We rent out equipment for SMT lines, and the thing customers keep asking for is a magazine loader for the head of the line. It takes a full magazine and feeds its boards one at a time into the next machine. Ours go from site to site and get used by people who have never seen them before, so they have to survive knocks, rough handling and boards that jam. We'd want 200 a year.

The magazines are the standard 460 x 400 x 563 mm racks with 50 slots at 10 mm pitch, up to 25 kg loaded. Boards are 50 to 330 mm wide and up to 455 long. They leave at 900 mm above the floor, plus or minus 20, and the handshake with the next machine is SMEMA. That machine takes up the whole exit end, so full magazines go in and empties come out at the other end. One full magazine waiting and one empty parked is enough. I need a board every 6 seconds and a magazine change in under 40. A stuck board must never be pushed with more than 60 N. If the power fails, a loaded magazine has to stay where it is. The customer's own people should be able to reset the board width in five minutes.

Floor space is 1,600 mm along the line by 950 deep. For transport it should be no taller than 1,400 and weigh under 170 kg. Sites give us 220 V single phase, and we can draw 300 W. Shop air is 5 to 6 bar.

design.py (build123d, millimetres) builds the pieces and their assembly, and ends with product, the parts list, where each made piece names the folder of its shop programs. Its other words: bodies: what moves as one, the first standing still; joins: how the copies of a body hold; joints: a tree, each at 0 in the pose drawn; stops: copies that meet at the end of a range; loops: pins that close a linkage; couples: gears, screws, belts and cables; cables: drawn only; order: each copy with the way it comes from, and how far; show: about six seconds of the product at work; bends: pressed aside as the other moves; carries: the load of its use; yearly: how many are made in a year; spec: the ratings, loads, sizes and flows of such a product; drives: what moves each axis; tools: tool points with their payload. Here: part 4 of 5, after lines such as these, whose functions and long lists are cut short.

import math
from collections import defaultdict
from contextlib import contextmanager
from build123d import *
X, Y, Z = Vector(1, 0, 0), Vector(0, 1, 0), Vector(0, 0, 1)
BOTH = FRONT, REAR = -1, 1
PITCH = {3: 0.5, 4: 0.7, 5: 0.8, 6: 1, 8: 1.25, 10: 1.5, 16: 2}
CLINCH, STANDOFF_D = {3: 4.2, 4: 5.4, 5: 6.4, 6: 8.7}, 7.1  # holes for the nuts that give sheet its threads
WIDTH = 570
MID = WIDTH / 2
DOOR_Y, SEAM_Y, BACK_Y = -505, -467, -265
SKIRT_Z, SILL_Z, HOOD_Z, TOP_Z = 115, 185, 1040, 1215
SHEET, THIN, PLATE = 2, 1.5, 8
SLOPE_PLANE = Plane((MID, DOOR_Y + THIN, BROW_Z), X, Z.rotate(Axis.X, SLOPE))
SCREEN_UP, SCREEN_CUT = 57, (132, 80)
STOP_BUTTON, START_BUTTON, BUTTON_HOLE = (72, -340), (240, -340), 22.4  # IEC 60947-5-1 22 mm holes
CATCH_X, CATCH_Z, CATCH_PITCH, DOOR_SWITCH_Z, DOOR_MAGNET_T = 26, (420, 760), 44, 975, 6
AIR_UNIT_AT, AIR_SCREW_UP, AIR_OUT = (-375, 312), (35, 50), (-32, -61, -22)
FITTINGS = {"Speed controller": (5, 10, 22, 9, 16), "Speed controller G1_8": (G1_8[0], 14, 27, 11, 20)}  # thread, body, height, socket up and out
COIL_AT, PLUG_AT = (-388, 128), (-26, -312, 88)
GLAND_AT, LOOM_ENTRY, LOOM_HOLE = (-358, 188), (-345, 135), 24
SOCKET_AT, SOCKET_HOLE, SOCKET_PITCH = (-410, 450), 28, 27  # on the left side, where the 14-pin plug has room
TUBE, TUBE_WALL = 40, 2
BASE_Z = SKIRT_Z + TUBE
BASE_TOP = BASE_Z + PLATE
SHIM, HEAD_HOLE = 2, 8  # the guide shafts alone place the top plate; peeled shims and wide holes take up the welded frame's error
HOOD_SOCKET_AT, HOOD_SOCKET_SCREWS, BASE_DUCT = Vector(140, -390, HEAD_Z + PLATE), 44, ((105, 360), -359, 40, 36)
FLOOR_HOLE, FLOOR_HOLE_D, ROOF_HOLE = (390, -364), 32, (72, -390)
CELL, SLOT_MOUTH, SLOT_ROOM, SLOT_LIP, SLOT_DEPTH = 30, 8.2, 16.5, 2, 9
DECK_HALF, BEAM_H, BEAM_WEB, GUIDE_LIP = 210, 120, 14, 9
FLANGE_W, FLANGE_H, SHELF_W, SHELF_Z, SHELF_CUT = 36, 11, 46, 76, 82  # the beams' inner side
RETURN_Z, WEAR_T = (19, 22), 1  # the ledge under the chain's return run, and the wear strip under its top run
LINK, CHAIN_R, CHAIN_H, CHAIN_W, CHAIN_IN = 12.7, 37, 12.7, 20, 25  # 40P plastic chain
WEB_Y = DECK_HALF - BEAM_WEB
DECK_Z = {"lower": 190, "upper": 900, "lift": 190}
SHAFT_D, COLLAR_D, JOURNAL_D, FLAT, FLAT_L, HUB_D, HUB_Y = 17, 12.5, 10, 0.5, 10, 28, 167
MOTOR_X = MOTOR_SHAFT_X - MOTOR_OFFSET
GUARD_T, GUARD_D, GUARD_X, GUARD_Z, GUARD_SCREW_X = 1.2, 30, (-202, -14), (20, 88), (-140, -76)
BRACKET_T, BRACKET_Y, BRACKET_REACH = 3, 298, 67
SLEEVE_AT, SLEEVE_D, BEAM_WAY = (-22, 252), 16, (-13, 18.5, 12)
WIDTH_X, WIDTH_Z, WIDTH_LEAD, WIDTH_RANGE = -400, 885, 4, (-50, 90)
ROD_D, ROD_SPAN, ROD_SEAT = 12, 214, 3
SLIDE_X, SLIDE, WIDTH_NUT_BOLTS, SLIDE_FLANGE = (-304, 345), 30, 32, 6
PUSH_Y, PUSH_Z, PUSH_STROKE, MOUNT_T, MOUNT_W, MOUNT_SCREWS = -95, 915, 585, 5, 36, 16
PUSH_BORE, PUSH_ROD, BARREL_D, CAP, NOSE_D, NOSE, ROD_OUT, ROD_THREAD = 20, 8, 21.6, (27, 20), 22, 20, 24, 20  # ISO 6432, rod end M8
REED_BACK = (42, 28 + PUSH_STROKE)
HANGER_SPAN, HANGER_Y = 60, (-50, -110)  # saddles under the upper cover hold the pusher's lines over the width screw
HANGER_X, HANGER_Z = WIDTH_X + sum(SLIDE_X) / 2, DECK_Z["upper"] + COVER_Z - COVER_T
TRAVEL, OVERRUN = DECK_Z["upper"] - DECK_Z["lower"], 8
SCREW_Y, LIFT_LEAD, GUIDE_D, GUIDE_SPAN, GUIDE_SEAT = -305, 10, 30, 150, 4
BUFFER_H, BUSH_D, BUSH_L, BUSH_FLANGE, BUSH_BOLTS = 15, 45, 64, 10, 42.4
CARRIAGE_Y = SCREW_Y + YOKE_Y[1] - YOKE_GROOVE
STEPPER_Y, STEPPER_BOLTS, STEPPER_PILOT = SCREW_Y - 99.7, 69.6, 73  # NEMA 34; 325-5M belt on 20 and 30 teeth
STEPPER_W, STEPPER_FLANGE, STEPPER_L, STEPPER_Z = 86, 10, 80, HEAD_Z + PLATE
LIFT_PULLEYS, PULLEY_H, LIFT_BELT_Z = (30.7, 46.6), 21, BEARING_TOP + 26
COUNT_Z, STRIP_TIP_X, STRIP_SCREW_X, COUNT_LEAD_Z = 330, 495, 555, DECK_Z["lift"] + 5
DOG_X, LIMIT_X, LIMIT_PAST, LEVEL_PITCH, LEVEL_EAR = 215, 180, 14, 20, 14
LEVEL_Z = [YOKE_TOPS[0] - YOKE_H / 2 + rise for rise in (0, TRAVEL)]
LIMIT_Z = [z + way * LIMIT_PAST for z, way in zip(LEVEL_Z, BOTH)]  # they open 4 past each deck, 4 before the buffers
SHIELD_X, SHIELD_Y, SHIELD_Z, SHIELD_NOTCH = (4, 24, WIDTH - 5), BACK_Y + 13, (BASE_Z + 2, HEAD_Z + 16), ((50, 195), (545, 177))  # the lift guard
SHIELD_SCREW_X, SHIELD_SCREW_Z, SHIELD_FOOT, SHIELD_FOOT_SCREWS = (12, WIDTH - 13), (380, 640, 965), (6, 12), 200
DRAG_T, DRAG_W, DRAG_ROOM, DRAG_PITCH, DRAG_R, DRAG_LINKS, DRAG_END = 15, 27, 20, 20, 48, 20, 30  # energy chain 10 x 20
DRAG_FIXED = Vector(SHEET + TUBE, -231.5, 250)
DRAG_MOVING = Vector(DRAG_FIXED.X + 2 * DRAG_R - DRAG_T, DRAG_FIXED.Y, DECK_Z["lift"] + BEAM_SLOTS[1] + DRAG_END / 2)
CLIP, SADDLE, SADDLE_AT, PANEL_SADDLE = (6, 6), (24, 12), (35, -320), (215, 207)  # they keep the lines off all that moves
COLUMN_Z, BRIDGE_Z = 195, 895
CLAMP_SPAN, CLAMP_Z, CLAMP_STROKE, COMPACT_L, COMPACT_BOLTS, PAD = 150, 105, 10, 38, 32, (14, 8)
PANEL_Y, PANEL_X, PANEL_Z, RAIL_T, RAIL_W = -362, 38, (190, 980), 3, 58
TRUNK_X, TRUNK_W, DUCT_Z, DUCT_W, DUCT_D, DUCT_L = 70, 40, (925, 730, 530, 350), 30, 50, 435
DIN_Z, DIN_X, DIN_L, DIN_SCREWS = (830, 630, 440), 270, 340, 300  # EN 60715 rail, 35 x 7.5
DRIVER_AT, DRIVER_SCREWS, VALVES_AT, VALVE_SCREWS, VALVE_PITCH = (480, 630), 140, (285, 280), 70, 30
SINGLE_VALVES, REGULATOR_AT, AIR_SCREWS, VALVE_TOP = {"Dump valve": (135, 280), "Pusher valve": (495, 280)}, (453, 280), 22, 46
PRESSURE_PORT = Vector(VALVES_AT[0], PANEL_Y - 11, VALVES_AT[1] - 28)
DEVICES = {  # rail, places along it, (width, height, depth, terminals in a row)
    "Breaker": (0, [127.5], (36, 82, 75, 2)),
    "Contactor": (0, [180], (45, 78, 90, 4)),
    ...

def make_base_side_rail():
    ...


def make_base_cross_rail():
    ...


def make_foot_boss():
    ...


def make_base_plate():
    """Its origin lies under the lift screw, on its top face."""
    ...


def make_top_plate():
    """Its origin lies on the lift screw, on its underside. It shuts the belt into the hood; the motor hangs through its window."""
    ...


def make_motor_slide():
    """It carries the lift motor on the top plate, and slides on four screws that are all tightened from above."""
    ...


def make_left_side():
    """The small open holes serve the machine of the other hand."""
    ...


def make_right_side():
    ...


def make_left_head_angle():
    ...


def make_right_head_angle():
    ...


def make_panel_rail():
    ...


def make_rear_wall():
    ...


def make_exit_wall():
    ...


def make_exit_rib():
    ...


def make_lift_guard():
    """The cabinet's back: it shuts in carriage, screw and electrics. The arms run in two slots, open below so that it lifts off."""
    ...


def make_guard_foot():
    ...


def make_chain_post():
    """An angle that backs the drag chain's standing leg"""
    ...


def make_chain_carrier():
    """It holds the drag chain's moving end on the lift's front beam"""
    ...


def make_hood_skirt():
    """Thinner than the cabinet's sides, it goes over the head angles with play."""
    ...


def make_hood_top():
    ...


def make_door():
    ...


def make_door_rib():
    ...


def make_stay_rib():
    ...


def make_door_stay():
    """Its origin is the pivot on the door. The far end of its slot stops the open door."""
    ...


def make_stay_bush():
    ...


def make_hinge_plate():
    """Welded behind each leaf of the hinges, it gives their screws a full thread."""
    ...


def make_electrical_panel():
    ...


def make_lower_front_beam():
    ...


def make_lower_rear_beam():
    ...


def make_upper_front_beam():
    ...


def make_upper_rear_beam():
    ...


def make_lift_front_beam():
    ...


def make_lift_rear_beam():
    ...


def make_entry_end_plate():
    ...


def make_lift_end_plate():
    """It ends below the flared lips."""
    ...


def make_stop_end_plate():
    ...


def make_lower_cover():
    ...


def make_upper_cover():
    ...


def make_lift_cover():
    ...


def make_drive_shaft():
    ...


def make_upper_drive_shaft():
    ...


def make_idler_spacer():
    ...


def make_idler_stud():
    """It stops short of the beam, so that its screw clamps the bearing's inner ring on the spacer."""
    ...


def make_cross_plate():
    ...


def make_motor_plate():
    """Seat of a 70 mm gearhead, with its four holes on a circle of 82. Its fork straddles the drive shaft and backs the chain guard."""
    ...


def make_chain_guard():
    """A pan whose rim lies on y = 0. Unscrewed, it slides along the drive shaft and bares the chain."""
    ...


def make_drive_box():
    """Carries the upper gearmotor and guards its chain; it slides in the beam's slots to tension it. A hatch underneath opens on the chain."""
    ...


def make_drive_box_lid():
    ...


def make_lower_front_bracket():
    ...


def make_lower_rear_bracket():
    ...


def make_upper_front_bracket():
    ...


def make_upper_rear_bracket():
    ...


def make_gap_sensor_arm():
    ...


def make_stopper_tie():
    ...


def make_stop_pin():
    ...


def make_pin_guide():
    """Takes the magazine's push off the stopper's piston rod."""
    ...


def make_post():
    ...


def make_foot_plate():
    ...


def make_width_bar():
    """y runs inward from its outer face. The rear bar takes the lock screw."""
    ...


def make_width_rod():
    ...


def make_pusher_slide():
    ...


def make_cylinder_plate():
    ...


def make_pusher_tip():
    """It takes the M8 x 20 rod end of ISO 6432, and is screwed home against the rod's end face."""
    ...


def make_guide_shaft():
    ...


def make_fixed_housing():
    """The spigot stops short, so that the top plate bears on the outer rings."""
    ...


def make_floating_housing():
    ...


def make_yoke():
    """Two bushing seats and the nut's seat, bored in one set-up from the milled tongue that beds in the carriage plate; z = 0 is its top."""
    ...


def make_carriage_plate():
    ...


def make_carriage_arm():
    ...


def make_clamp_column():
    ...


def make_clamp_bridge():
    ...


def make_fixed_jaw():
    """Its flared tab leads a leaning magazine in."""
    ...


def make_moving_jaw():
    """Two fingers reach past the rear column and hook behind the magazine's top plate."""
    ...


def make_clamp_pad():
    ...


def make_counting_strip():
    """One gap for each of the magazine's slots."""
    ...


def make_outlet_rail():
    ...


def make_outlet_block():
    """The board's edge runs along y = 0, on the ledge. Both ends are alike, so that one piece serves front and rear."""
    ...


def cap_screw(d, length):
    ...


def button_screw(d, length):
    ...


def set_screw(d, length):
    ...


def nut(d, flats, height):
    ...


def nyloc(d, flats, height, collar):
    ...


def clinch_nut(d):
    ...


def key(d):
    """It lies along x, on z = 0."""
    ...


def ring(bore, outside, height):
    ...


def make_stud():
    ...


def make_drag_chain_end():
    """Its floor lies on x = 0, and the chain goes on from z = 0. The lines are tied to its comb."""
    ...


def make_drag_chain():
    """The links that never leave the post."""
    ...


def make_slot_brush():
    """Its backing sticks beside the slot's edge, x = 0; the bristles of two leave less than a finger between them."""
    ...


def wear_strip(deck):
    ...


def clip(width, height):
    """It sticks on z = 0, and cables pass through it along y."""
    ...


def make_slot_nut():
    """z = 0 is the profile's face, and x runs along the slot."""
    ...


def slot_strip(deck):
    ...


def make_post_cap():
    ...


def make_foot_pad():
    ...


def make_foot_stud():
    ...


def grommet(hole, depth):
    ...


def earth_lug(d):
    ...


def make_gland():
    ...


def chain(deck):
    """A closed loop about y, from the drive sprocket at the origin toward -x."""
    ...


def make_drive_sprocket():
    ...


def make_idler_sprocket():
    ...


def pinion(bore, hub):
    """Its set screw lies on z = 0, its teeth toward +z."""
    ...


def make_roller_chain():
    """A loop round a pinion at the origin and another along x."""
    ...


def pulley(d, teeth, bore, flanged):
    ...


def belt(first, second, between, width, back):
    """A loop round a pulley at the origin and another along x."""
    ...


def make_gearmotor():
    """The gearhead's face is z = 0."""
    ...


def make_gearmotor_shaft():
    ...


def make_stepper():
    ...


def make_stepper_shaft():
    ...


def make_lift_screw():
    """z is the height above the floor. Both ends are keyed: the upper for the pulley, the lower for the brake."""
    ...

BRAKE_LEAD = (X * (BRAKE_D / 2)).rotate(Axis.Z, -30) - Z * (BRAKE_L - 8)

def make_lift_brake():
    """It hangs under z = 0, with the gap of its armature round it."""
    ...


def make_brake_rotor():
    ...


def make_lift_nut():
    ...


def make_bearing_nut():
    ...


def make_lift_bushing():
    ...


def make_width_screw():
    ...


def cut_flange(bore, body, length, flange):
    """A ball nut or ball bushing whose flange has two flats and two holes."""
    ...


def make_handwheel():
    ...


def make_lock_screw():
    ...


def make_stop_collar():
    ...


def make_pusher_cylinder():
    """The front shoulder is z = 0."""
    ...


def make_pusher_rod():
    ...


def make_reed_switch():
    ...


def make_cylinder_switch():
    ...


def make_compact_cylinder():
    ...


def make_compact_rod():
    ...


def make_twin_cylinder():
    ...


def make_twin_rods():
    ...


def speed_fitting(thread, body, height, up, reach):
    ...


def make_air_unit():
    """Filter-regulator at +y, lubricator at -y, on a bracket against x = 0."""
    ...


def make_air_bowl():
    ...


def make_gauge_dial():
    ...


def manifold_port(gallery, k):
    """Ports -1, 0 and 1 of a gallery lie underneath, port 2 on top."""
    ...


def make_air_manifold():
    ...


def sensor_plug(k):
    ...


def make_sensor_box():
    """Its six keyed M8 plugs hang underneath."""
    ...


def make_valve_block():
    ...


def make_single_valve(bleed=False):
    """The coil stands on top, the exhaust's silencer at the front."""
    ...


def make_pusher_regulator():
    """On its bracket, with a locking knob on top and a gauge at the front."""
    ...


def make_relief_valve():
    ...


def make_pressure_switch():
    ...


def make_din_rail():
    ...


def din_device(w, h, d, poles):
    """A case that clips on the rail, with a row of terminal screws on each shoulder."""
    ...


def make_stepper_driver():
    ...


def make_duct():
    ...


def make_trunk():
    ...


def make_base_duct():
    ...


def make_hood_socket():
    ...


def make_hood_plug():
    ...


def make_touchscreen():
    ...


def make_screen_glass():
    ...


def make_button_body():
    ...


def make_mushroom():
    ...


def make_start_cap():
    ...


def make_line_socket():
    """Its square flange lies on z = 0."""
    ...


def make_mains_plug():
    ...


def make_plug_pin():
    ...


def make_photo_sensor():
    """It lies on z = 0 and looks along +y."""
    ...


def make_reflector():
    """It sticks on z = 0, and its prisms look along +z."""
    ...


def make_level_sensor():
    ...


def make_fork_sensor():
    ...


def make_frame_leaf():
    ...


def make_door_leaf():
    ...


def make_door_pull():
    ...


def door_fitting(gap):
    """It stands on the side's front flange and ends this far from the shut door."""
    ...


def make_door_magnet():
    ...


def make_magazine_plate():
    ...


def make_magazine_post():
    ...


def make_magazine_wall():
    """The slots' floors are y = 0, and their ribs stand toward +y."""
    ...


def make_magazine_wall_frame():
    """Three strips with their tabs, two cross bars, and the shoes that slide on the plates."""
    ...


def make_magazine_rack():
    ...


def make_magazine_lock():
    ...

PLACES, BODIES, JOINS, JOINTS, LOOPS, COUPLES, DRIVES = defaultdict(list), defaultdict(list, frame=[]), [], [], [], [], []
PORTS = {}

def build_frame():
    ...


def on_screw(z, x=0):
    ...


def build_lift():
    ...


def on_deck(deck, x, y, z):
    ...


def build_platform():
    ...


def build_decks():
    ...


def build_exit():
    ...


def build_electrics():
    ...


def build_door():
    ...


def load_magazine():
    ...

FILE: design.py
def assemble():
    build_frame()
    build_lift()
    build_platform()
    build_decks()
    build_exit()
    build_electrics()
    build_door()
    load_magazine()


def copies(name, shape):
    return [place * shape for place in PLACES[name]]


assemble()

# ---------------------------------------------------------------- cables and air tubes

CABLES, DUCT_LOAD = [], []
MAINS = {"neutral": 105, "lower": 120, "upper": 150, "lift": 180, "frame earth": 210, "deck earth": 225, "earth": 240}  # x of each terminal
SIGNALS = ["24 V", "0 V", "stop", "door", "start", "coil", "front gap", "rear gap", "upper gap", "sensor box", "pressure", "low limit", "low level",
           "high limit", "high level", "lower", "stopper", "upper", "pusher out", "pusher home", "exit", "brake", "inputs", "line"]
CORD, SIGNAL, AIR, LIVE, NEUTRAL, EARTH = "black rubber", "grey plastic", "#9fc4e8 plastic", "#7a4a2a plastic", "#2a5db0 plastic", "#7fb030 plastic"


def cable(d, finish, *legs, bend=3.6):
    """Each leg is (body, corner, corner, ...). Corners are rounded to bend diameters; between two legs the cable hangs free."""
    through = []
    for body, *corners in legs:
        corners = [Vector(c) for c in corners]
        spans = [b - a for a, b in zip(corners, corners[1:])]
        room = [span.length * (0.95 if k in (0, len(spans) - 1) else 0.49) for k, span in enumerate(spans)]
        marks = [(corners[0], spans[0])]
        for k in range(1, len(spans)):
            reach = min(bend * d, room[k - 1], room[k])
            marks += [(corners[k] - spans[k - 1].normalized() * reach, spans[k - 1]), (corners[k] + spans[k].normalized() * reach, spans[k])]
        marks.append((corners[-1], spans[-1]))
        through += [[body, [round(v, 2) for v in point], [round(v, 3) for v in way.normalized()]] for point, way in marks]
    CABLES.append({"d": d, "finish": finish, "through": through})


def pole(device, x, up):
    """(x, z, duct) of a terminal on a device's top (up = 1) or underside (-1)."""
    if device == "Stepper driver":
        return x, DRIVER_AT[1] + 63 * up, 1 + (up < 0)
    if device == "Valve":
        return x, VALVES_AT[1] + VALVE_TOP, 3
    row, _, size = DEVICES[device]
    return x, DIN_Z[row] + up * size[1] / 2, row + (up < 0)


def mains(name, up=1):
    return "Terminal strip", MAINS[name], up


def signal(name, up=1):
    """Two terminals share a slot of the duct."""
    slot, second = divmod(SIGNALS.index(name), 2)
    return "Signal strip", 270 + 15 * slot + 2.5 * BOTH[second], up


def panel_wire(d, finish, start, end):
    """From terminal to terminal through the ducts, each in a lane of its own."""
    (x0, z0, first), (x1, z1, last), lane = pole(*start), pole(*end), len(DUCT_LOAD)
    DUCT_LOAD.append(d)
    y, shift = PANEL_Y - 24 - 3.2 * (lane % 6) * (end[0] != "Valve"), 3 * (lane // 6 % 3 - 1) * (d < 3.5)
    corners = [(x0, z0), (x0, DUCT_Z[first] + shift)]
    if first != last:
        corners += [(TRUNK_X + shift, DUCT_Z[first] + shift), (TRUNK_X + shift, DUCT_Z[last] + shift)]
    corners += [(x1, DUCT_Z[last] + shift), (x1, z1)]
    cable(d, finish, ("frame", *[(x, y, z) for x, z in (corners[::3] if (x0, first) == (x1, last) else corners)]))


def along_duct(start, out, end, shift=0):
    """From x = start along the terminal's duct, so far out from the panel, and into the terminal."""
    x, z, duct = pole(*end)
    return [(start, PANEL_Y - out, DUCT_Z[duct] + shift), (x, PANEL_Y - out, DUCT_Z[duct] + shift), (x, PANEL_Y - out, z)]


def to_signal(name, out, z=255):
    """Straight up from z, through the lowest duct."""
    x, top, _ = pole(*signal(name, -1))
    return [(x, PANEL_Y - out, z), (x, PANEL_Y - out, top)]


def to_mains(name, slot, out):
    return [(slot, PANEL_Y - out, 255), *along_duct(slot, out, mains(name, -1))]


def to_valve(valve, port):
    x, z = VALVES_AT[0] + valve * VALVE_PITCH / 2 + 4 * port, VALVES_AT[1] - 4 + 8 * port
    return [(x, PANEL_Y - 78, 215), (x, PANEL_Y - 78, z), (x, PANEL_Y - 47, z)]


def under_base(a, b):
    """In by the two grommets, through the duct under the base plate and up through its hole, in lane (a, b)."""
    (start, _), duct_y = BASE_DUCT[:2]
    y, z, x = LOOM_ENTRY[0] + a, LOOM_ENTRY[1] + b, FLOOR_HOLE[0] - b
    return [(-27 + a, y, z), (65, y, z), (start, duct_y + a, z), (x, duct_y + a - 3, z), (x, FLOOR_HOLE[1] + a, 195)]


def down_sleeve(a, b, top):
    x, y = SLEEVE_AT[0] + a, -SLEEVE_AT[1] - b
    return [(x, y, top), (x, y, 168 + b), (x - 5, y - 60, 140 + b), *under_base(a, b + 3.4)]


def over_base(x, z, trunk_x, out, end):
    """Under the guard's left corner, through the saddle, clear of the door's stay, and up the trunk."""
    y = PANEL_Y - out
    return [(x, y, z), (trunk_x, y, 260), *along_duct(trunk_x, out, end)]


def wire_supply():
    (y, z), riser = GLAND_AT, Vector(TRUNK_X - 10, PANEL_Y - 42, 250)
    cable(7, CORD, ("frame", *along_duct(riser.X, 42, ("Breaker", 135, 1), 6)[::-1], riser, (30, y, z), (-26, y, z)))
    for k in range(1, 14):  # the rest of the cord hangs in a coil, with its plug
        turn, r = Z.rotate(Axis.X, -90 * k), (52, 48, 33, 40)[k // 4]
        CABLES[-1]["through"].append(["frame", list(Vector(-62 + 2.2 * k, *COIL_AT) + turn * r), list(turn.rotate(Axis.X, -90))])
    CABLES[-1]["through"][-1] = ["plug", list(PORTS["plug"]), [0, 0, -1]]
    panel_wire(2.8, EARTH, ("Breaker", 135, 1), mains("frame earth"))  # the cord's earth core leaves the sheath here and goes on unbroken
    for start, end in ((("Breaker", 120, -1), ("Contactor", 165, 1)), (("Breaker", 120, -1), ("Control supply", 225, -1)),
                       (("Contactor", 165, -1), ("Lift supply", 270, -1)), (("Lift supply", 270, 1), ("Stepper driver", 465, 1)),
                       (("Control supply", 225, 1), ("PLC", 165, 1))):
        for finish, dx in ((LIVE, 0), (NEUTRAL, 15)):
            panel_wire(2.8, finish, *[(name, x + dx, up) for name, x, up in (start, end)])
    panel_wire(2.8, NEUTRAL, ("Contactor", 180, -1), mains("neutral"))
    panel_wire(2.8, EARTH, ("Lift supply", 315, -1), mains("deck earth"))
    panel_wire(2.8, LIVE, ("Control supply", 225, 1), signal("24 V"))
    panel_wire(2.8, NEUTRAL, ("Control supply", 240, 1), signal("0 V"))
    panel_wire(4, SIGNAL, signal("coil"), ("Contactor", 195, 1))
    panel_wire(2.4, SIGNAL, ("Contactor", 195, -1), ("PLC", 270, 1))
    panel_wire(3, SIGNAL, ("Contactor", 195, -1), ("Valve", SINGLE_VALVES["Dump valve"][0], 1))
    outputs = [*map(mains, ("lower", "upper", "lift", "lift")), signal("brake"), signal("line")]
    for k, (x, output) in enumerate(zip(DEVICES["Relay"][1], outputs)):
        panel_wire(3, SIGNAL, ("PLC", 240 + 15 * k, -1), ("Relay", x, 1))
        if k < 5:  # the sixth is a dry contact: both its leads go to the line's terminal
            panel_wire(2.4, LIVE, ("Contactor", 165 if k < 4 else 195, -1), ("Relay", x, 1))
        panel_wire(*((2.4, LIVE) if k < 5 else (3, SIGNAL)), ("Relay", x, -1), output)
    for x, deck in zip(DEVICES["Motor capacitor"][1], DECK_Z):
        panel_wire(3, CORD, ("Motor capacitor", x, -1), mains(deck))
    for k, x in enumerate((VALVES_AT[0] - VALVE_PITCH / 2, VALVES_AT[0] + VALVE_PITCH / 2, SINGLE_VALVES["Pusher valve"][0])):
        panel_wire(3, SIGNAL, ("PLC", 195 + 15 * k, -1), ("Valve", x, 1))
    panel_wire(4.5, SIGNAL, ("PLC", 300, 1), signal("inputs"))
    panel_wire(4, SIGNAL, ("PLC", 180, -1), ("Stepper driver", 465, -1))
    panel_wire(2.8, EARTH, ("Control supply", 242, -1), mains("earth"))
    (up, forward), (door,) = PORTS["frame earth"], PORTS["door earth"]
    cable(3, EARTH, ("frame", up, (up.X, up.Y, DUCT_Z[3]), *along_duct(530, 42, mains("frame earth", -1))))
    cable(3, EARTH, ("frame", forward, forward - Y * 16, (520, -450, 320), (520, -465, 325)), ("door", door + X * 20, door))
    y, z = SOCKET_AT
    cable(5, SIGNAL, ("frame", (18, y, z), (40, y, z), (40, y - 15, 300), (82, PANEL_Y - 43, 262), *along_duct(82, 43, signal("line", -1), 4)))
    switch, x = Vector(CATCH_X + 7, SEAM_Y - 14, DOOR_SWITCH_Z), TRUNK_X - 10
    cable(4, SIGNAL, ("frame", switch, (x, switch.Y, switch.Z), (x, PANEL_Y - 12, switch.Z), *along_duct(x, 12, signal("door"))))


def wire_head():
    x, y, motor = DRIVER_AT[0] + 15, PANEL_Y - 38, STEPPER_Z - STEPPER_L + 12
    cable(7, CORD, ("frame", (MID + STEPPER_W / 2, y, motor), (x, y, motor), (x, y, pole("Stepper driver", x, 1)[1])))
    brake, x = on_screw(BASE_Z) + BRAKE_LEAD, FLOOR_HOLE[0] + 9
    cable(4, CORD, ("frame", brake, brake + Vector(20, -11), (x - 25, -332, brake.Z), (x, FLOOR_HOLE[1] + 8, brake.Z), (x, FLOOR_HOLE[1] + 8, 195),
                    *to_signal("brake", 20)))
    # all that the hood carries ends in its plug, with a loop in each lead that lets the hood rise far enough to pull it
    screen = SLOPE_PLANE.from_local_coords((-SCREEN_CUT[0] / 2 + 0.3, SCREEN_UP + 15, -18))
    stop, start, (lug,) = Vector(*STOP_BUTTON, TOP_Z - 34) + X * 10, Vector(*START_BUTTON, TOP_Z - 34) - X * 10, PORTS["hood earth"]
    for k, (d, finish, lead, turn_x, z, end) in enumerate(((5, SIGNAL, screen, 30, screen.Z, ("PLC", 225, 1)),
                                                           (4, SIGNAL, stop, 215, 1196, signal("stop")),
                                                           (4, SIGNAL, start, 98, 1190, signal("start")),
                                                           (3, EARTH, lug, 30, 1172, mains("earth")))):
        x, y, top = HOOD_SOCKET_AT + Vector(0, 6 * k - 9, 34)
        cable(d, finish, ("frame", lead, ((lead.X + turn_x) / 2, lead.Y, lead.Z), (turn_x, lead.Y, z), (turn_x, y, z), (x, y, z), (x, y, top)))
        u, v, low = ROOF_HOLE[0] + (0, -5, 5, 0)[k], ROOF_HOLE[1] + (-6, 0, 0, 6)[k], HOOD_SOCKET_AT.Z + 12
        cable(d, finish, ("frame", (x - 8, y, low), (u, v, low), *along_duct(u, PANEL_Y - v, end)))
    behind = PANEL_Y + SHEET + 2
    for name, x, z, across in (("low limit", LIMIT_X, LIMIT_Z[0], 302), ("low level", DOG_X, LEVEL_Z[0], 295),
                               ("high limit", LIMIT_X, LIMIT_Z[1], 858), ("high level", DOG_X, LEVEL_Z[1], 865)):
        way, lead = to_signal(name, 42, 240), z + (LEVEL_EAR + 6 if z < across else -10)
        drop = max(way[0][0], FLOOR_HOLE[0] - 40)
        cable(3, SIGNAL, ("frame", (x, behind, lead), (x, behind, across), (drop, behind, across), (drop, behind, 240), *way))


def pipe_air():
    out, (dump_x, z), (valve_x, _) = Vector(0, *AIR_UNIT_AT) + Vector(AIR_OUT), *SINGLE_VALVES.values()
    y, block_end, rail = PANEL_Y - 8, VALVE_SCREWS / 2 + 7, PANEL_SADDLE[1] + 8
    *loom, riser = under_base(-7.6, 0)
    cable(6, "white plastic", ("frame", out, out - Z * 70, (out.X, -400, LOOM_ENTRY[1]), *loom, (*riser[:2], rail), (dump_x, y, rail),
                               (dump_x, y, z - 28)))
    for start, end in ((dump_x + 17, VALVES_AT[0] - block_end), (VALVES_AT[0] + block_end, REGULATOR_AT[0] - 12.5),
                       (REGULATOR_AT[0] + 12.5, valve_x - 17)):
        cable(6, "white plastic", ("frame", (start, y, z), (end, y, z)))
    switch = PRESSURE_PORT + Vector(0, -9, -20)
    cable(2.5, SIGNAL, ("frame", switch, switch - Y * 14, *to_signal("pressure", 34, switch.Z)))


def link_earth(deck):
    """From the deck's stud to the gearmotor's own terminal."""
    stud, motor = PORTS[f"{deck} earth"][1], PORTS[f"{deck} gearmotor", "earth"]
    if deck == "upper":
        way = [(stud.X, motor.Y, stud.Z), (motor.X, motor.Y, stud.Z)]
    else:
        x, y, z = motor.X + 10, stud.Y + 14, DECK_Z[deck] + 1
        way = [(stud.X, y, stud.Z), (x, y, stud.Z), (x, y, z), (x, motor.Y, z), (motor.X, motor.Y, motor.Z - 10)]
    cable(2.5, EARTH, ("lift" if deck == "lift" else "frame", stud, *way, motor))


def wire_upper_deck():
    lead, sleeve_top, lug = PORTS["upper gearmotor"], DECK_Z["upper"], PORTS["upper earth"][0]
    cable(5, CORD, ("frame", lead, lead - X * 20, (lead.X - 36, -262, sleeve_top - 2), (MOTOR_X + 20, -264, sleeve_top + 10),
                    (-70, -262, sleeve_top + 24), *down_sleeve(-3.8, 1.5, sleeve_top + 24), *to_mains("upper", 375, 18)))
    cable(2.5, EARTH, ("frame", lug, lug + (X - Y) * 12, (-70, -256, sleeve_top + 11), *down_sleeve(-2.5, -4.5, sleeve_top + 11),
                       *to_mains("deck earth", 375, 25)))
    way = on_deck("upper", BEAM_WAY[0], 0, BEAM_WAY[1])
    low = sleeve_top + (FLANGE_H + RETURN_Z[0]) / 2

    def under_ledge(lane, a, b):
        """The beam's ledge carries the returning chain over these lines."""
        y = -WEB_Y + lane
        return [(-290, -168, low), (-250, y, low), (-70, y, low), (way.X + a, y + 8, way.Z + b), (way.X + a, -220, way.Z + b),
                *down_sleeve(a + 2, b, way.Z + b)]

    def under_cover(end, lane, y, z):
        """From one end of the cylinder through two saddles, and down to the front beam. Before them the line bows with the width."""
        x, along, top = HANGER_X - end * lane, HANGER_Y[0] + 5 - lane, HANGER_Z - SADDLE[1] / 2
        return [(HANGER_X - end * (HANGER_SPAN + 10), along, top), (x, along, top), (x, HANGER_Y[1] - 20, top), (x, y, z), (-340, y, z)]

    eye = PORTS["upper sensor"]
    cable(2.5, SIGNAL, ("frame", eye, eye - Z * 18, (-400, -166, eye.Z - 18), *under_ledge(4, -3.6, 0), *to_signal("upper", 18)))
    for port, mouth in zip(BOTH, PORTS["pusher"]):
        z, x = mouth.Z + 8, SINGLE_VALVES["Pusher valve"][0] + 7 * port
        *loom, riser = under_ledge(16.2 + 2.2 * port, 0, 2.1 * port)
        rail = PANEL_SADDLE[1] + 12 - 2.5 * port
        cable(4, AIR, ("width", mouth, mouth + Y * 10),
              ("frame", *under_cover(port, 2.5, -163, z + 3 * port), *loom, (*riser[:2], rail), (430, PANEL_Y - 10, rail),
               (x, PANEL_Y - 10, rail), (x, PANEL_Y - 10, VALVES_AT[1] - 28)))
    for k, back, name in zip(BOTH, REED_BACK, ("pusher out", "pusher home")):
        switch = Vector(WIDTH_X + SLIDE_X[1] - back + 4, PUSH_Y + 4, PUSH_Z + 15)
        cable(2.5, SIGNAL, ("width", switch, switch + Y * 12),
              ("frame", *under_cover(k, 8, -158, switch.Z + 28 + 6 * k), *under_ledge(8.5 + 1.5 * k, 3.4, 1.4 * k), *to_signal(name, 18)))


def wire_lower_deck():
    def from_deck(a, b):
        return [(-75, -215, 168), (-27 + a, -290, 147 + b), *under_base(a, b)]

    lead, eye, lug = PORTS["lower gearmotor"], PORTS["lower sensor"], PORTS["lower earth"][0]
    cable(5, CORD, ("frame", lead, lead - X * 25, (lead.X - 25, -125, 230), (-125, -135, 226), (-100, -160, 176), *from_deck(0, -7.8),
                    *to_mains("lower", 390, 32)))
    cable(2.5, SIGNAL, ("frame", eye, (eye.X, eye.Y, 176), *from_deck(8.6, -1), *to_signal("lower", 36)))
    cable(2.5, EARTH, ("frame", lug, (-135, lug.Y, lug.Z), (-105, -160, 174), *from_deck(8.6, 2.5), *to_mains("deck earth", 390, 26)))
    for port, mouth in zip(BOTH, PORTS["stopper"]):
        bend = mouth - (Y + Z) * (12 - 4 * port)
        cable(4, AIR, ("frame", mouth, bend, (bend.X - 4, bend.Y, 172), *from_deck(5 * port, -6.4), *to_valve(1, port)))
    switch = PORTS["stopper", "switch"] + Vector(-2, 0, 4)
    cable(2.5, SIGNAL, ("frame", switch, switch - X * 45, (switch.X - 45, switch.Y, 172), *from_deck(4, -2.5), *to_signal("stopper", 18)))


def wire_well():
    """The beams across the two gaps, and the sensor at the exit."""
    x, z = SHIELD_SCREW_X[0], BASE_TOP + 11
    eye = PORTS["gap", FRONT]
    cable(2.5, SIGNAL, ("frame", eye, eye - Y * 14, (eye.X, eye.Y - 14, z), (28, -295, z), *over_base(28, z, 78, 12, signal("front gap", -1))))
    eye = PORTS["gap", REAR]
    cable(2.5, SIGNAL, ("frame", eye, eye + Y * 14, (x, eye.Y + 14, eye.Z - 20), (x, eye.Y + 14, BASE_Z + 4), (x, -225, BASE_Z + 4),
                        (x + 6, -262, z), (31, -295, z), *over_base(31, z, 78, 16, signal("rear gap", -1))))
    eye, y = PORTS["upper gap"], BACK_Y + THIN + 4.5
    cable(2.5, SIGNAL, ("frame", eye, eye - Y * 16, (x, y, 930), (x, y, z), (25, -295, z), *over_base(25, z, 78, 20, signal("upper gap", -1))))
    eye, x = PORTS["exit"], WIDTH - 25
    cable(2.5, SIGNAL, ("frame", eye, (eye.X, eye.Y, z - 6), (x + 10, BACK_Y, z - 6), (x, PANEL_Y - 14, z - 6),
                        *along_duct(x, 14, signal("exit", -1))))


def wire_lift():
    top, inside = DRAG_FIXED + Z * (DRAG_LINKS * DRAG_PITCH), DRAG_T / 2
    for side in BOTH:
        y = Y * (side * (DRAG_W - DRAG_T) / 2)
        CABLES.append({"d": DRAG_T, "finish": "black plastic",
                       "through": [["frame", list(top + y - X * inside), [0, 0, 1]], ["lift", list(DRAG_MOVING + y + X * inside), [0, 0, -1]]]})

    def line(d, finish, depth, b, x, z, in_cabinet, on_lift):
        """It lies so deep in the drag chain, in lane b, and crosses the base at x and z."""
        fixed, moving = top + Vector(-depth, b), DRAG_MOVING + Vector(depth, b)
        cable(d, finish, ("frame", *in_cabinet[::-1], (x, fixed.Y, z), (fixed.X, fixed.Y, 205), fixed),
              ("lift", moving, (moving.X, moving.Y, 228), *on_lift))

    def plug(k, z):
        mouth = (PORTS["Sensor box"] * Pos(sensor_plug(k))).position
        return [(mouth.X, mouth.Y, z), mouth]

    lead, lug, floor, under = PORTS["lift gearmotor"], PORTS["lift earth"][0], BASE_TOP + 5, DECK_Z["lift"] - 8
    line(5, CORD, 7.5, 7.3, 26, floor, over_base(26, floor, 70, 26, mains("lift", -1)),
         [(160, -224, 215), (165, -224, under), (165, -120, under), (200, -60, lead.Z), (250, lead.Y, lead.Z), lead])
    line(2.5, EARTH, 11.5, 3.6, 30.2, floor, over_base(30.2, floor, 70, 31, mains("earth", -1)),
         [(158, -228, 205), (158, -228, under), (158, lug.Y, under), (240, lug.Y, lug.Z), lug])
    line(5, SIGNAL, 7.5, -7.3, 34.5, floor, over_base(34.5, floor, 70, 36, signal("sensor box", -1)),
         [(180, -238, under), (310, -238, under), *plug(5, under)])
    for k, port in enumerate(BOTH):
        feed, *branches, riser = ((PORTS["Air manifold"] * Pos(manifold_port(port, n))).position for n in (1, 0, -1, 2))
        z, rail = floor + 1 + 2.2 * port, PANEL_SADDLE[1] - 5 + 2.2 * port
        line(4, AIR, 7, -2.2 * port, 39.3, z, [(39.3, PANEL_Y - 24, z), (45, PANEL_Y - 24, rail), (95, PANEL_Y - 8, rail), (245, PANEL_Y - 8, rail),
                                               *to_valve(-1, port)], [(feed.X, feed.Y, 228), feed])
        for start, side, clamp in zip(branches, BOTH, ("left clamp", "right clamp")):
            mouth, x, z = PORTS[clamp][k], MID + side * (95 + 2.2 * port), under - 8 + 2.2 * port
            cable(4, AIR, ("lift", start, (start.X, start.Y, z), (start.X, -150, z), (x, 150, z), (x, mouth.Y, z), (x, mouth.Y, mouth.Z), mouth))
        mouth = PORTS["top clamp"][k]
        x, dip = MID - 1.5 * CELL - 7 + 2.2 * port, mouth + (-Y).rotate(Axis.X, 30) * 16
        cable(4, AIR, ("lift", riser, riser + Z * 30, (x, -228, 420), (x, -228, dip.Z + 42), (x, -120, dip.Z + 42), (x, -50, dip.Z), dip, mouth))
    eye, fork, x = PORTS["lift sensor"], PORTS["slot counter"], MID + GUIDE_SPAN
    cable(2.5, SIGNAL, ("lift", eye, eye - Z * 29, (x - 15, eye.Y, eye.Z - 29), (x - 15, eye.Y, under), *plug(0, under)))
    y, z = CARRIAGE_Y - 6, COUNT_LEAD_Z
    cable(2.5, SIGNAL, ("lift", fork, fork - Y * 12, (fork.X, y, z), (x, y, z), (x, -232, z), *plug(1, z)))
    for k, clamp in ((2, "right clamp"), (3, "left clamp")):
        switch, y = PORTS[clamp, "switch"], DECK_HALF + COMPACT_L + 10
        x, z = MID + math.copysign(GUIDE_SPAN - 30, switch.X - MID), under - 2
        cable(2.5, SIGNAL, ("lift", switch, (switch.X, y, switch.Z), (x, y, z), (x, 150, z), (plug(k, z)[1].X, -150, z), *plug(k, z)))
    switch, x, y = PORTS["top clamp", "switch"], MID + 1.5 * CELL + 5, -DECK_HALF - 23
    cable(2.5, SIGNAL, ("lift", switch, switch - Y * 25, (x, -20, switch.Z), (x, -80, BRIDGE_Z + 10), (x, y, BRIDGE_Z + 10), (x, y, 240),
                        *plug(4, 240)))


wire_supply()
wire_head()
pipe_air()
wire_upper_deck()
wire_lower_deck()
wire_well()
wire_lift()
for conveyor in DECK_Z:
    link_earth(conveyor)

# ---------------------------------------------------------------- the product

S235, DC01, C45, STAINLESS = "mild steel S235", "steel DC01", "steel C45", "stainless steel 304"
FREE_CUTTING, SHAFTING, STEEL = "free-cutting steel 11SMnPb30", "hardened shaft steel", "steel"
PROFILE, ALLOY, SHEET_ALLOY = "aluminium 6063-T6", "aluminium 6061-T6", "aluminium 5052-H32"
ACETAL, PA6, CASE = "acetal (POM)", "PA6", "PC V0"
WHITE, PEARL, BLACK = "#e9e8e3 paint", "#dcdcdb paint", "black plastic"
ZINC, BRIGHT, BLACKENED, ANODISED = "zinc steel", "steel", "blackened steel", "aluminium"
FOOT = "levelling foot M16 x 120, pad 80"
GEARMOTOR = "reversible AC gear motor 220 V 15 W, 70 mm, 50:1, with thermal cut-out and earth terminal"
STEPPER, BRAKE = "stepper motor NEMA 34, 48 V 4.2 A, 4.5 N m", "spring-applied brake 24 V 9 W, 2.5 N m, bore 12 with keyway"
IDLER = "idler sprocket 40P, 15 teeth, with moulded-in ball bearing 6900"
LIFT_SCREW, WIDTH_SCREW = "ball screw SFU2510 x 1025 with machined ends", "ball screw SFU1204 x 445 with machined ends"
PUSHER = "air cylinder ISO 6432, 20 x 585, with two reed switches"
COMPACT, TWIN = "free-mount air cylinder 20 x 10 with reed switch", "twin-rod air cylinder 16 x 20 with reed switch"
HOOD_PLUGS = "keyed and latched connector, 16 pins and a leading earth"
AIR_UNIT = "air filter-regulator and lubricator AFC2000 with gauge, bracket and fittings"
SCREEN = "touchscreen 4.3 inch, 24 V 5 W"
STOP, START = "emergency stop button 22 mm, 24 V", "start button 22 mm, 24 V"
PLUG, HINGE = "moulded mains plug 250 V 10 A, earthed", "surface hinge 76, 180 degrees"
MAGAZINE = "SMT magazine rack 460 x 400 x 563, 50 slots"


def made(folder, material, finish):
    return {"folder": folder, "material": material, "finish": finish}


def bought(name, finish, material, grams, **more):
    return {"bought": name, "finish": finish, "material": material, "grams": grams, **more}


def male(d, pitch, start, end):
    return {"male": True, "d": d, "pitch": pitch, "from": [0, 0, start], "to": [0, 0, end]}


def female(d, points, way, depth, pitch=None):
    return [{"male": False, "d": d, "pitch": pitch or PITCH[d], "from": list(p), "to": list(Vector(p) + way * depth)} for p in points]


def chain_turn(distance):
    """Degrees of a sprocket that carry a magazine so far."""
    return round(distance * 360 / (15 * LINK))


if __name__ == "__main__":
    assembly = Compound(children=[
        *copies("Base side rail", make_base_side_rail()),  # Base side rail
        *copies("Base cross rail", make_base_cross_rail()),  # Base cross rail
        *copies("Foot boss", make_foot_boss()),  # Foot boss
        *copies("Base plate", make_base_plate()),  # Base plate
        *copies("Top plate", make_top_plate()),  # Top plate
        *copies("Motor slide", make_motor_slide()),  # Motor slide
        *copies("Left side", make_left_side()),  # Left side
        *copies("Right side", make_right_side()),  # Right side
        *copies("Left head angle", make_left_head_angle()),  # Left head angle
        *copies("Right head angle", make_right_head_angle()),  # Right head angle
        *copies("Panel rail", make_panel_rail()),  # Panel rail
        *copies("Rear wall", make_rear_wall()),  # Rear wall
        *copies("Exit wall", make_exit_wall()),  # Exit wall
        *copies("Exit rib", make_exit_rib()),  # Exit rib
        *copies("Lift guard", make_lift_guard()),  # Lift guard

        *copies("Guard foot", make_guard_foot()),  # Guard foot
        *copies("Chain post", make_chain_post()),  # Chain post
        *copies("Chain carrier", make_chain_carrier()),  # Chain carrier
        *copies("Hood skirt", make_hood_skirt()),  # Hood skirt
        *copies("Hood top", make_hood_top()),  # Hood top
        *copies("Door", make_door()),  # Door
        *copies("Door rib", make_door_rib()),  # Door rib
        *copies("Stay rib", make_stay_rib()),  # Stay rib
        *copies("Door stay", make_door_stay()),  # Door stay
        *copies("Stay bush", make_stay_bush()),  # Stay bush
        *copies("Hinge plate", make_hinge_plate()),  # Hinge plate
        *copies("Electrical panel", make_electrical_panel()),  # Electrical panel
        *copies("Lower front beam", make_lower_front_beam()),  # Lower front beam
        *copies("Lower rear beam", make_lower_rear_beam()),  # Lower rear beam
        *copies("Upper front beam", make_upper_front_beam()),  # Upper front beam
        *copies("Upper rear beam", make_upper_rear_beam()),  # Upper rear beam
        *copies("Lift front beam", make_lift_front_beam()),  # Lift front beam
        *copies("Lift rear beam", make_lift_rear_beam()),  # Lift rear beam
        *copies("Entry end plate", make_entry_end_plate()),  # Entry end plate
        *copies("Lift end plate", make_lift_end_plate()),  # Lift end plate
        *copies("Stop end plate", make_stop_end_plate()),  # Stop end plate
        *copies("Lower cover", make_lower_cover()),  # Lower cover
        *copies("Upper cover", make_upper_cover()),  # Upper cover
        *copies("Lift cover", make_lift_cover()),  # Lift cover
        *copies("Drive shaft", make_drive_shaft()),  # Drive shaft
        *copies("Upper drive shaft", make_upper_drive_shaft()),  # Upper drive shaft
        *copies("Idler spacer", make_idler_spacer()),  # Idler spacer
        *copies("Idler stud", make_idler_stud()),  # Idler stud
        *copies("Cross plate", make_cross_plate()),  # Cross plate
        *copies("Motor plate", make_motor_plate()),  # Motor plate
        *copies("Chain guard", make_chain_guard()),  # Chain guard
        *copies("Drive box", make_drive_box()),  # Drive box
        *copies("Drive box lid", make_drive_box_lid()),  # Drive box lid
        *copies("Lower front bracket", make_lower_front_bracket()),  # Lower front bracket
        *copies("Lower rear bracket", make_lower_rear_bracket()),  # Lower rear bracket
        *copies("Upper front bracket", make_upper_front_bracket()),  # Upper front bracket
        *copies("Upper rear bracket", make_upper_rear_bracket()),  # Upper rear bracket
        *copies("Gap sensor arm", make_gap_sensor_arm()),  # Gap sensor arm
        *copies("Stopper tie", make_stopper_tie()),  # Stopper tie
        *copies("Stop pin", make_stop_pin()),  # Stop pin
        *copies("Pin guide", make_pin_guide()),  # Pin guide
        *copies("Post", make_post()),  # Post
        *copies("Foot plate", make_foot_plate()),  # Foot plate
        *copies("Width bar", make_width_bar()),  # Width bar
        *copies("Width rod", make_width_rod()),  # Width rod
        *copies("Pusher slide", make_pusher_slide()),  # Pusher slide
        *copies("Cylinder plate", make_cylinder_plate()),  # Cylinder plate
        *copies("Pusher tip", make_pusher_tip()),  # Pusher tip
        *copies("Guide shaft", make_guide_shaft()),  # Guide shaft
        *copies("Fixed housing", make_fixed_housing()),  # Fixed housing
        *copies("Floating housing", make_floating_housing()),  # Floating housing
        *copies("Yoke", make_yoke()),  # Yoke
        *copies("Carriage plate", make_carriage_plate()),  # Carriage plate
        *copies("Carriage arm", make_carriage_arm()),  # Carriage arm
        *copies("Clamp column", make_clamp_column()),  # Clamp column
        *copies("Clamp bridge", make_clamp_bridge()),  # Clamp bridge
        *copies("Fixed jaw", make_fixed_jaw()),  # Fixed jaw
        *copies("Moving jaw", make_moving_jaw()),  # Moving jaw
        *copies("Clamp pad", make_clamp_pad()),  # Clamp pad
        *copies("Counting strip", make_counting_strip()),  # Counting strip
        *copies("Outlet rail", make_outlet_rail()),  # Outlet rail
        *copies("Outlet block", make_outlet_block()),  # Outlet block
        *copies("Foot pad", make_foot_pad()),  # Foot pad
        *copies("Foot stud", make_foot_stud()),  # Foot stud
        *copies("Post cap", make_post_cap()),  # Post cap
        *copies("Slot nut M6", make_slot_nut()),  # Slot nut M6
        *copies("Lower slot strip", slot_strip("lower")),  # Lower slot strip
        *copies("Upper slot strip", slot_strip("upper")),  # Upper slot strip
        *copies("Lower chain", chain("lower")),  # Lower chain
        *copies("Upper chain", chain("upper")),  # Upper chain
        *copies("Lift chain", chain("lift")),  # Lift chain
        *copies("Lower wear strip", wear_strip("lower")),  # Lower wear strip
        *copies("Upper wear strip", wear_strip("upper")),  # Upper wear strip
        *copies("Lift wear strip", wear_strip("lift")),  # Lift wear strip
        *copies("Drive sprocket", make_drive_sprocket()),  # Drive sprocket
        *copies("Idler sprocket", make_idler_sprocket()),  # Idler sprocket
        *copies("Idler ring", ring(JOURNAL_D, 13.8, 6)),  # Idler ring
        *copies("Roller chain", make_roller_chain()),  # Roller chain
        *copies("Pinion 10", pinion(JOURNAL_D, 22)),  # Pinion 10
        *copies("Pinion 17", pinion(SHAFT_D, HUB_D)),  # Pinion 17
        *copies("Gearmotor", make_gearmotor()),  # Gearmotor
        *copies("Gearmotor shaft", make_gearmotor_shaft()),  # Gearmotor shaft
        *copies("Lift motor", make_stepper()),  # Lift motor
        *copies("Lift motor shaft", make_stepper_shaft()),  # Lift motor shaft
        *copies("Lift brake", make_lift_brake()),  # Lift brake
        *copies("Brake rotor", make_brake_rotor()),  # Brake rotor
        *copies("Key 4", key(12)),  # Key 4
        *copies("Key 5", key(14)),  # Key 5
        *copies("Lift motor pulley", pulley(LIFT_PULLEYS[0], 20, 14, flanged=True)),  # Lift motor pulley
        *copies("Lift screw pulley", pulley(LIFT_PULLEYS[1], 30, 12, flanged=False)),  # Lift screw pulley
        *copies("Lift belt", belt(*LIFT_PULLEYS, SCREW_Y - STEPPER_Y, 15, 1.7)),  # Lift belt
        *copies("Lift screw", make_lift_screw()),  # Lift screw
        *copies("Lift nut", make_lift_nut()),  # Lift nut
        *copies("Bearing nut", make_bearing_nut()),  # Bearing nut
        *copies("Lift bushing", make_lift_bushing()),  # Lift bushing
        *copies("Buffer", ring(GUIDE_D - 0.8, 50, BUFFER_H)),  # Buffer
        *copies("Head shim", ring(HEAD_HOLE, 20, SHIM)),  # Head shim
        *copies("Slot brush", make_slot_brush()),  # Slot brush
        *copies("Inner ring 7202", ring(15, 21.4, 11)),  # Inner ring 7202
        *copies("Outer ring 7202", ring(21.4, 35, 11)),  # Outer ring 7202
        *copies("Drag chain end", make_drag_chain_end()),  # Drag chain end
        *copies("Drag chain", make_drag_chain()),  # Drag chain
        *copies("Width screw", make_width_screw()),  # Width screw
        *copies("Width nut", cut_flange(12, 22, 35, 8)),  # Width nut
        *copies("Slide bushing", cut_flange(ROD_D, 21, 30, SLIDE_FLANGE)),  # Slide bushing
        *copies("Stop collar", make_stop_collar()),  # Stop collar
        *copies("Handwheel", make_handwheel()),  # Handwheel
        *copies("Lock screw", make_lock_screw()),  # Lock screw
        *copies("Pusher cylinder", make_pusher_cylinder()),  # Pusher cylinder
        *copies("Pusher rod", make_pusher_rod()),  # Pusher rod
        *copies("Reed switch", make_reed_switch()),  # Reed switch
        *copies("Nose nut", nut(NOSE_D, 32, 11)),  # Nose nut
        *copies("Compact cylinder", make_compact_cylinder()),  # Compact cylinder
        *copies("Compact rod", make_compact_rod()),  # Compact rod
        *copies("Compact switch", make_cylinder_switch()),  # Compact switch
        *copies("Twin cylinder", make_twin_cylinder()),  # Twin cylinder
        *copies("Twin rods", make_twin_rods()),  # Twin rods
        *copies("Twin switch", make_cylinder_switch()),  # Twin switch
        *copies("Speed controller", speed_fitting(*FITTINGS["Speed controller"])),  # Speed controller
        *copies("Speed controller G1_8", speed_fitting(*FITTINGS["Speed controller G1_8"])),  # Speed controller G1_8
        *copies("Air unit", make_air_unit()),  # Air unit
        *copies("Air unit ring", ring(29, 37, 8)),  # Air unit ring
        *copies("Air bowl", make_air_bowl()),  # Air bowl
        *copies("Gauge dial", make_gauge_dial()),  # Gauge dial
        *copies("Air manifold", make_air_manifold()),  # Air manifold
        *copies("Valve block", make_valve_block()),  # Valve block
        *copies("Dump valve", make_single_valve()),  # Dump valve
        *copies("Pusher valve", make_single_valve(bleed=True)),  # Pusher valve
        *copies("Relief valve", make_relief_valve()),  # Relief valve
        *copies("Pusher regulator", make_pusher_regulator()),  # Pusher regulator
        *copies("Pressure switch", make_pressure_switch()),  # Pressure switch
        *copies("DIN rail", make_din_rail()),  # DIN rail
        *copies("Breaker", din_device(*DEVICES["Breaker"][2])),  # Breaker
        *copies("Contactor", din_device(*DEVICES["Contactor"][2])),  # Contactor
        *copies("Control supply", din_device(*DEVICES["Control supply"][2])),  # Control supply
        *copies("Lift supply", din_device(*DEVICES["Lift supply"][2])),  # Lift supply
        *copies("PLC", din_device(*DEVICES["PLC"][2])),  # PLC
        *copies("Relay", din_device(*DEVICES["Relay"][2])),  # Relay
        *copies("Motor capacitor", din_device(*DEVICES["Motor capacitor"][2])),  # Motor capacitor
        *copies("Terminal strip", din_device(*DEVICES["Terminal strip"][2])),  # Terminal strip
        *copies("Signal strip", din_device(*DEVICES["Signal strip"][2])),  # Signal strip
        *copies("Stepper driver", make_stepper_driver()),  # Stepper driver
        *copies("Duct", make_duct()),  # Duct
        *copies("Trunk", make_trunk()),  # Trunk
        *copies("Base duct", make_base_duct()),  # Base duct
        *copies("Cable clip", clip(*CLIP)),  # Cable clip
        *copies("Cable saddle", clip(*SADDLE)),  # Cable saddle
        *copies("Sensor box", make_sensor_box()),  # Sensor box
        *copies("Hood socket", make_hood_socket()),  # Hood socket
        *copies("Hood plug", make_hood_plug()),  # Hood plug
        *copies("Touchscreen", make_touchscreen()),  # Touchscreen
        *copies("Screen glass", make_screen_glass()),  # Screen glass
        *copies("Stop button", make_button_body()),  # Stop button
        *copies("Mushroom", make_mushroom()),  # Mushroom
        *copies("Start button", make_button_body()),  # Start button
        *copies("Start cap", make_start_cap()),  # Start cap
        *copies("Button nut", nut(22, 27, 6)),  # Button nut
        *copies("Line socket", make_line_socket()),  # Line socket
        *copies("Mains plug", make_mains_plug()),  # Mains plug
        *copies("Plug pin", make_plug_pin()),  # Plug pin
        *copies("Loom sleeve", ring(SLEEVE_D - 1.5, SLEEVE_D + 0.4, TRAVEL + BRACKET_T)),  # Loom sleeve
        *copies("Grommet 12", grommet(BEAM_WAY[2], BEAM_WEB)),  # Grommet 12
        *copies("Grommet 24", grommet(LOOM_HOLE, PLATE)),  # Grommet 24
        *copies("Entry grommet", grommet(LOOM_HOLE, SHEET + TUBE_WALL)),  # Entry grommet
        *copies("Rail grommet", grommet(LOOM_HOLE, TUBE_WALL)),  # Rail grommet
        *copies("Grommet 32", grommet(FLOOR_HOLE_D, PLATE)),  # Grommet 32
        *copies("Earth lug", earth_lug(6)),  # Earth lug
        *copies("Lock washer", ring(6.4, 11, 0.7)),  # Lock washer
        *copies("Earth lug M4", earth_lug(4)),  # Earth lug M4
        *copies("Lock washer M4", ring(4.3, 8, 0.5)),  # Lock washer M4
        *copies("Photo sensor", make_photo_sensor()),  # Photo sensor
        *copies("Reflector", make_reflector()),  # Reflector
        *copies("Level sensor", make_level_sensor()),  # Level sensor
        *copies("Limit switch", make_level_sensor()),  # Limit switch
        *copies("Slot counter", make_fork_sensor()),  # Slot counter
        *copies("Frame leaf", make_frame_leaf()),  # Frame leaf
        *copies("Door leaf", make_door_leaf()),  # Door leaf
        *copies("Door pull", make_door_pull()),  # Door pull
        *copies("Magnet catch", door_fitting(0)),  # Magnet catch
        *copies("Door switch", door_fitting(DOOR_MAGNET_T + 3)),  # Door switch
        *copies("Door magnet", make_door_magnet()),  # Door magnet
        *copies("Magazine plate", make_magazine_plate()),  # Magazine plate
        *copies("Magazine post", make_magazine_post()),  # Magazine post
        *copies("Magazine wall", make_magazine_wall()),  # Magazine wall
        *copies("Magazine wall frame", make_magazine_wall_frame()),  # Magazine wall frame
        *copies("Magazine rack", make_magazine_rack()),  # Magazine rack
        *copies("Magazine lock", make_magazine_lock()),  # Magazine lock
        *copies("Clinch nut M3", clinch_nut(3)),  # Clinch nut M3
        *copies("Clinch nut M4", clinch_nut(4)),  # Clinch nut M4
        *copies("Clinch nut M5", clinch_nut(5)),  # Clinch nut M5
        *copies("Clinch nut M6", clinch_nut(6)),  # Clinch nut M6
        *copies("Standoff", ring(4, STANDOFF_D, GUARD_D)),  # Standoff
        *copies("Guard standoff", ring(4, STANDOFF_D, SHIELD_Y - BACK_Y + SHEET)),  # Guard standoff
        *copies("Washer M6", ring(6.4, 12, 1.6)),  # Washer M6
        *copies("Washer M10", ring(10.5, 20, 2)),  # Washer M10
        *copies("Jam nut M16", nut(16, 24, 8)),  # Jam nut M16
        *copies("Nyloc nut M5", nyloc(5, 8, 4.7, 1.5)),  # Nyloc nut M5
        *copies("Nut M6", nut(6, 10, 5.2)),  # Nut M6
        *copies("Nut M16", nut(16, 24, 14.8)),  # Nut M16
        *copies("Thin nut M16", nut(16, 24, 8)),  # Thin nut M16
        *copies("Stud M6x16", make_stud()),  # Stud M6x16
        *copies("Earth stud", make_stud()),  # Earth stud
        *copies("Cord gland", make_gland()),  # Cord gland
        *copies("Inner ring 6900", ring(10, 13.8, 6)),  # Inner ring 6900
        *copies("Outer ring 6900", ring(13.8, 22, 6)),  # Outer ring 6900
        *copies("Inner ring 688", ring(8, 10.6, 5)),  # Inner ring 688
        *copies("Outer ring 688", ring(10.6, 16, 5)),  # Outer ring 688
        *copies("Inner ring 6202", ring(15, 21.4, 11)),  # Inner ring 6202
        *copies("Outer ring 6202", ring(21.4, 35, 11)),  # Outer ring 6202
        *copies("Button screw M3x16", button_screw(3, 16)),  # Button screw M3x16
        *copies("Button screw M4x6", button_screw(4, 6)),  # Button screw M4x6
        *copies("Button screw M4x8", button_screw(4, 8)),  # Button screw M4x8
        *copies("Button screw M4x10", button_screw(4, 10)),  # Button screw M4x10
        *copies("Button screw M6x20", button_screw(6, 20)),  # Button screw M6x20
        *copies("Cover screw M4x10", button_screw(4, 10)),  # Cover screw M4x10
        *copies("Cap screw M3x8", cap_screw(3, 8)),  # Cap screw M3x8
        *copies("Cap screw M3x10", cap_screw(3, 10)),  # Cap screw M3x10
        *copies("Cap screw M3x14", cap_screw(3, 14)),  # Cap screw M3x14
        *copies("Cap screw M3x16", cap_screw(3, 16)),  # Cap screw M3x16
        *copies("Cap screw M4x12", cap_screw(4, 12)),  # Cap screw M4x12
        *copies("Cap screw M4x16", cap_screw(4, 16)),  # Cap screw M4x16
        *copies("Cap screw M4x25", cap_screw(4, 25)),  # Cap screw M4x25
        *copies("Cap screw M4x35", cap_screw(4, 35)),  # Cap screw M4x35
        *copies("Cap screw M4x40", cap_screw(4, 40)),  # Cap screw M4x40
        *copies("Cap screw M4x45", cap_screw(4, 45)),  # Cap screw M4x45
        *copies("Cap screw M4x70", cap_screw(4, 70)),  # Cap screw M4x70
        *copies("Cap screw M5x8", cap_screw(5, 8)),  # Cap screw M5x8
        *copies("Cap screw M5x10", cap_screw(5, 10)),  # Cap screw M5x10
        *copies("Cap screw M5x16", cap_screw(5, 16)),  # Cap screw M5x16
        *copies("Cap screw M5x40", cap_screw(5, 40)),  # Cap screw M5x40
        *copies("Cap screw M5x60", cap_screw(5, 60)),  # Cap screw M5x60
        *copies("Cap screw M6x10", cap_screw(6, 10)),  # Cap screw M6x10
        *copies("Cap screw M6x12", cap_screw(6, 12)),  # Cap screw M6x12
        *copies("Cap screw M6x16", cap_screw(6, 16)),  # Cap screw M6x16
        *copies("Cap screw M6x20", cap_screw(6, 20)),  # Cap screw M6x20
        *copies("Cap screw M6x25", cap_screw(6, 25)),  # Cap screw M6x25
        *copies("Cap screw M6x30", cap_screw(6, 30)),  # Cap screw M6x30
        *copies("Cap screw M6x35", cap_screw(6, 35)),  # Cap screw M6x35
        *copies("Cap screw M6x60", cap_screw(6, 60)),  # Cap screw M6x60
        *copies("Cap screw M8x20", cap_screw(8, 20)),  # Cap screw M8x20
        *copies("Cap screw M8x25", cap_screw(8, 25)),  # Cap screw M8x25
        *copies("Cap screw M10x25", cap_screw(10, 25)),  # Cap screw M10x25
        *copies("Set screw M4x8", set_screw(4, 8)),  # Set screw M4x8
        *copies("Set screw M5x6", set_screw(5, 6)),  # Set screw M5x6
        *copies("Set screw M6x6", set_screw(6, 6)),  # Set screw M6x6
    ])

product = {
    "name": "SMT magazine loader",
    "yearly": 200,
    "pieces": {
        "Base side rail": made("base_side_rail", S235, WHITE),
        "Base cross rail": made("base_cross_rail", S235, WHITE),
        "Foot boss": made("foot_boss", S235, WHITE),
        "Base plate": made("base_plate", S235, WHITE),
        "Top plate": made("top_plate", ALLOY, ANODISED),
        "Motor slide": made("motor_slide", S235, ZINC),
        "Left side": made("left_side", DC01, WHITE),
        "Right side": made("right_side", DC01, WHITE),
        "Left head angle": made("left_head_angle", S235, WHITE),
        "Right head angle": made("right_head_angle", S235, WHITE),
        "Panel rail": made("panel_rail", S235, WHITE),
        "Rear wall": made("rear_wall", DC01, WHITE),
        "Exit wall": made("exit_wall", DC01, WHITE),
        "Exit rib": made("exit_rib", S235, WHITE),
        "Lift guard": made("lift_guard", SHEET_ALLOY, WHITE),
        "Guard foot": made("guard_foot", S235, WHITE),
        "Chain post": made("chain_post", S235, WHITE),
        "Chain carrier": made("chain_carrier", S235, ZINC),
        "Hood skirt": made("hood_skirt", DC01, WHITE),
        "Hood top": made("hood_top", DC01, WHITE),
        "Door": made("door", DC01, WHITE),
        "Door rib": made("door_rib", DC01, WHITE),
        "Stay rib": made("stay_rib", DC01, WHITE),
        "Door stay": made("door_stay", S235, ZINC),
        "Stay bush": made("stay_bush", FREE_CUTTING, BLACKENED),
        "Hinge plate": made("hinge_plate", S235, WHITE),
        "Electrical panel": made("electrical_panel", "galvanised steel DX51D", ZINC),
        "Lower front beam": made("lower_front_beam", PROFILE, PEARL),
        "Lower rear beam": made("lower_rear_beam", PROFILE, PEARL),
        "Upper front beam": made("upper_front_beam", PROFILE, PEARL),
        "Upper rear beam": made("upper_rear_beam", PROFILE, PEARL),
        "Lift front beam": made("lift_front_beam", PROFILE, PEARL),
        "Lift rear beam": made("lift_rear_beam", PROFILE, PEARL),
        "Entry end plate": made("entry_end_plate", DC01, WHITE),
        "Lift end plate": made("lift_end_plate", DC01, WHITE),
        "Stop end plate": made("stop_end_plate", DC01, WHITE),
        "Lower cover": made("lower_cover", SHEET_ALLOY, WHITE),
        "Upper cover": made("upper_cover", SHEET_ALLOY, WHITE),
        "Lift cover": made("lift_cover", SHEET_ALLOY, WHITE),
        "Drive shaft": made("drive_shaft", C45, BRIGHT),
        "Upper drive shaft": made("upper_drive_shaft", C45, BRIGHT),
        "Idler spacer": made("idler_spacer", FREE_CUTTING, BLACKENED),
        "Idler stud": made("idler_stud", FREE_CUTTING, BLACKENED),
        "Cross plate": made("cross_plate", S235, ZINC),
        "Motor plate": made("motor_plate", ALLOY, ANODISED),
        "Chain guard": made("chain_guard", DC01, ZINC),
        "Drive box": made("drive_box", DC01, WHITE),
        "Drive box lid": made("drive_box_lid", DC01, WHITE),
        "Lower front bracket": made("lower_front_bracket", S235, WHITE),
        "Lower rear bracket": made("lower_rear_bracket", S235, WHITE),
        "Upper front bracket": made("upper_front_bracket", S235, WHITE),
        "Upper rear bracket": made("upper_rear_bracket", S235, WHITE),
        "Gap sensor arm": made("gap_sensor_arm", ALLOY, ANODISED),
        "Stopper tie": made("stopper_tie", S235, ZINC),
        "Stop pin": made("stop_pin", C45, BLACKENED),
        "Pin guide": made("pin_guide", ALLOY, ANODISED),
        "Post": made("post", PROFILE, PEARL),
        "Foot plate": made("foot_plate", S235, PEARL),
        "Width bar": made("width_bar", ALLOY, PEARL),
        "Width rod": made("width_rod", SHAFTING, "chrome"),
        "Pusher slide": made("pusher_slide", ALLOY, ANODISED),
        "Cylinder plate": made("cylinder_plate", S235, ZINC),
        "Pusher tip": made("pusher_tip", ALLOY, ANODISED),
        "Guide shaft": made("guide_shaft", SHAFTING, "chrome"),
        "Fixed housing": made("fixed_housing", C45, BLACKENED),
        "Floating housing": made("floating_housing", C45, BLACKENED),
        "Yoke": made("yoke", ALLOY, ANODISED),
        "Carriage plate": made("carriage_plate", ALLOY, ANODISED),
        "Carriage arm": made("carriage_arm", ALLOY, ANODISED),
        "Clamp column": made("clamp_column", PROFILE, PEARL),
        "Clamp bridge": made("clamp_bridge", PROFILE, PEARL),
        "Fixed jaw": made("fixed_jaw", S235, ZINC),
        "Moving jaw": made("moving_jaw", S235, ZINC),
        "Clamp pad": made("clamp_pad", ALLOY, ANODISED),
        "Counting strip": made("counting_strip", STAINLESS, BRIGHT),
        "Outlet rail": made("outlet_rail", PROFILE, PEARL),
        "Outlet block": made("outlet_block", ALLOY, "black paint"),
        "Foot pad": bought(FOOT, BLACK, PA6, 110),
        "Foot stud": bought(FOOT, ZINC, STEEL, 220, threads=[male(16, 2, 43, 163)]),
        "Post cap": bought("end cap for 30 x 60 profile", "dark grey plastic", PA6, 6),
        "Slot nut M6": bought("sliding slot nut M6, slot 8", ZINC, STEEL, 7, threads=female(6, [(0, 0, -0.5)], -Z, 6.7)),
        "Lower slot strip": bought("slot cover strip, slot 8, for the lower deck", "#c9c9c7 plastic", "PP", 15),
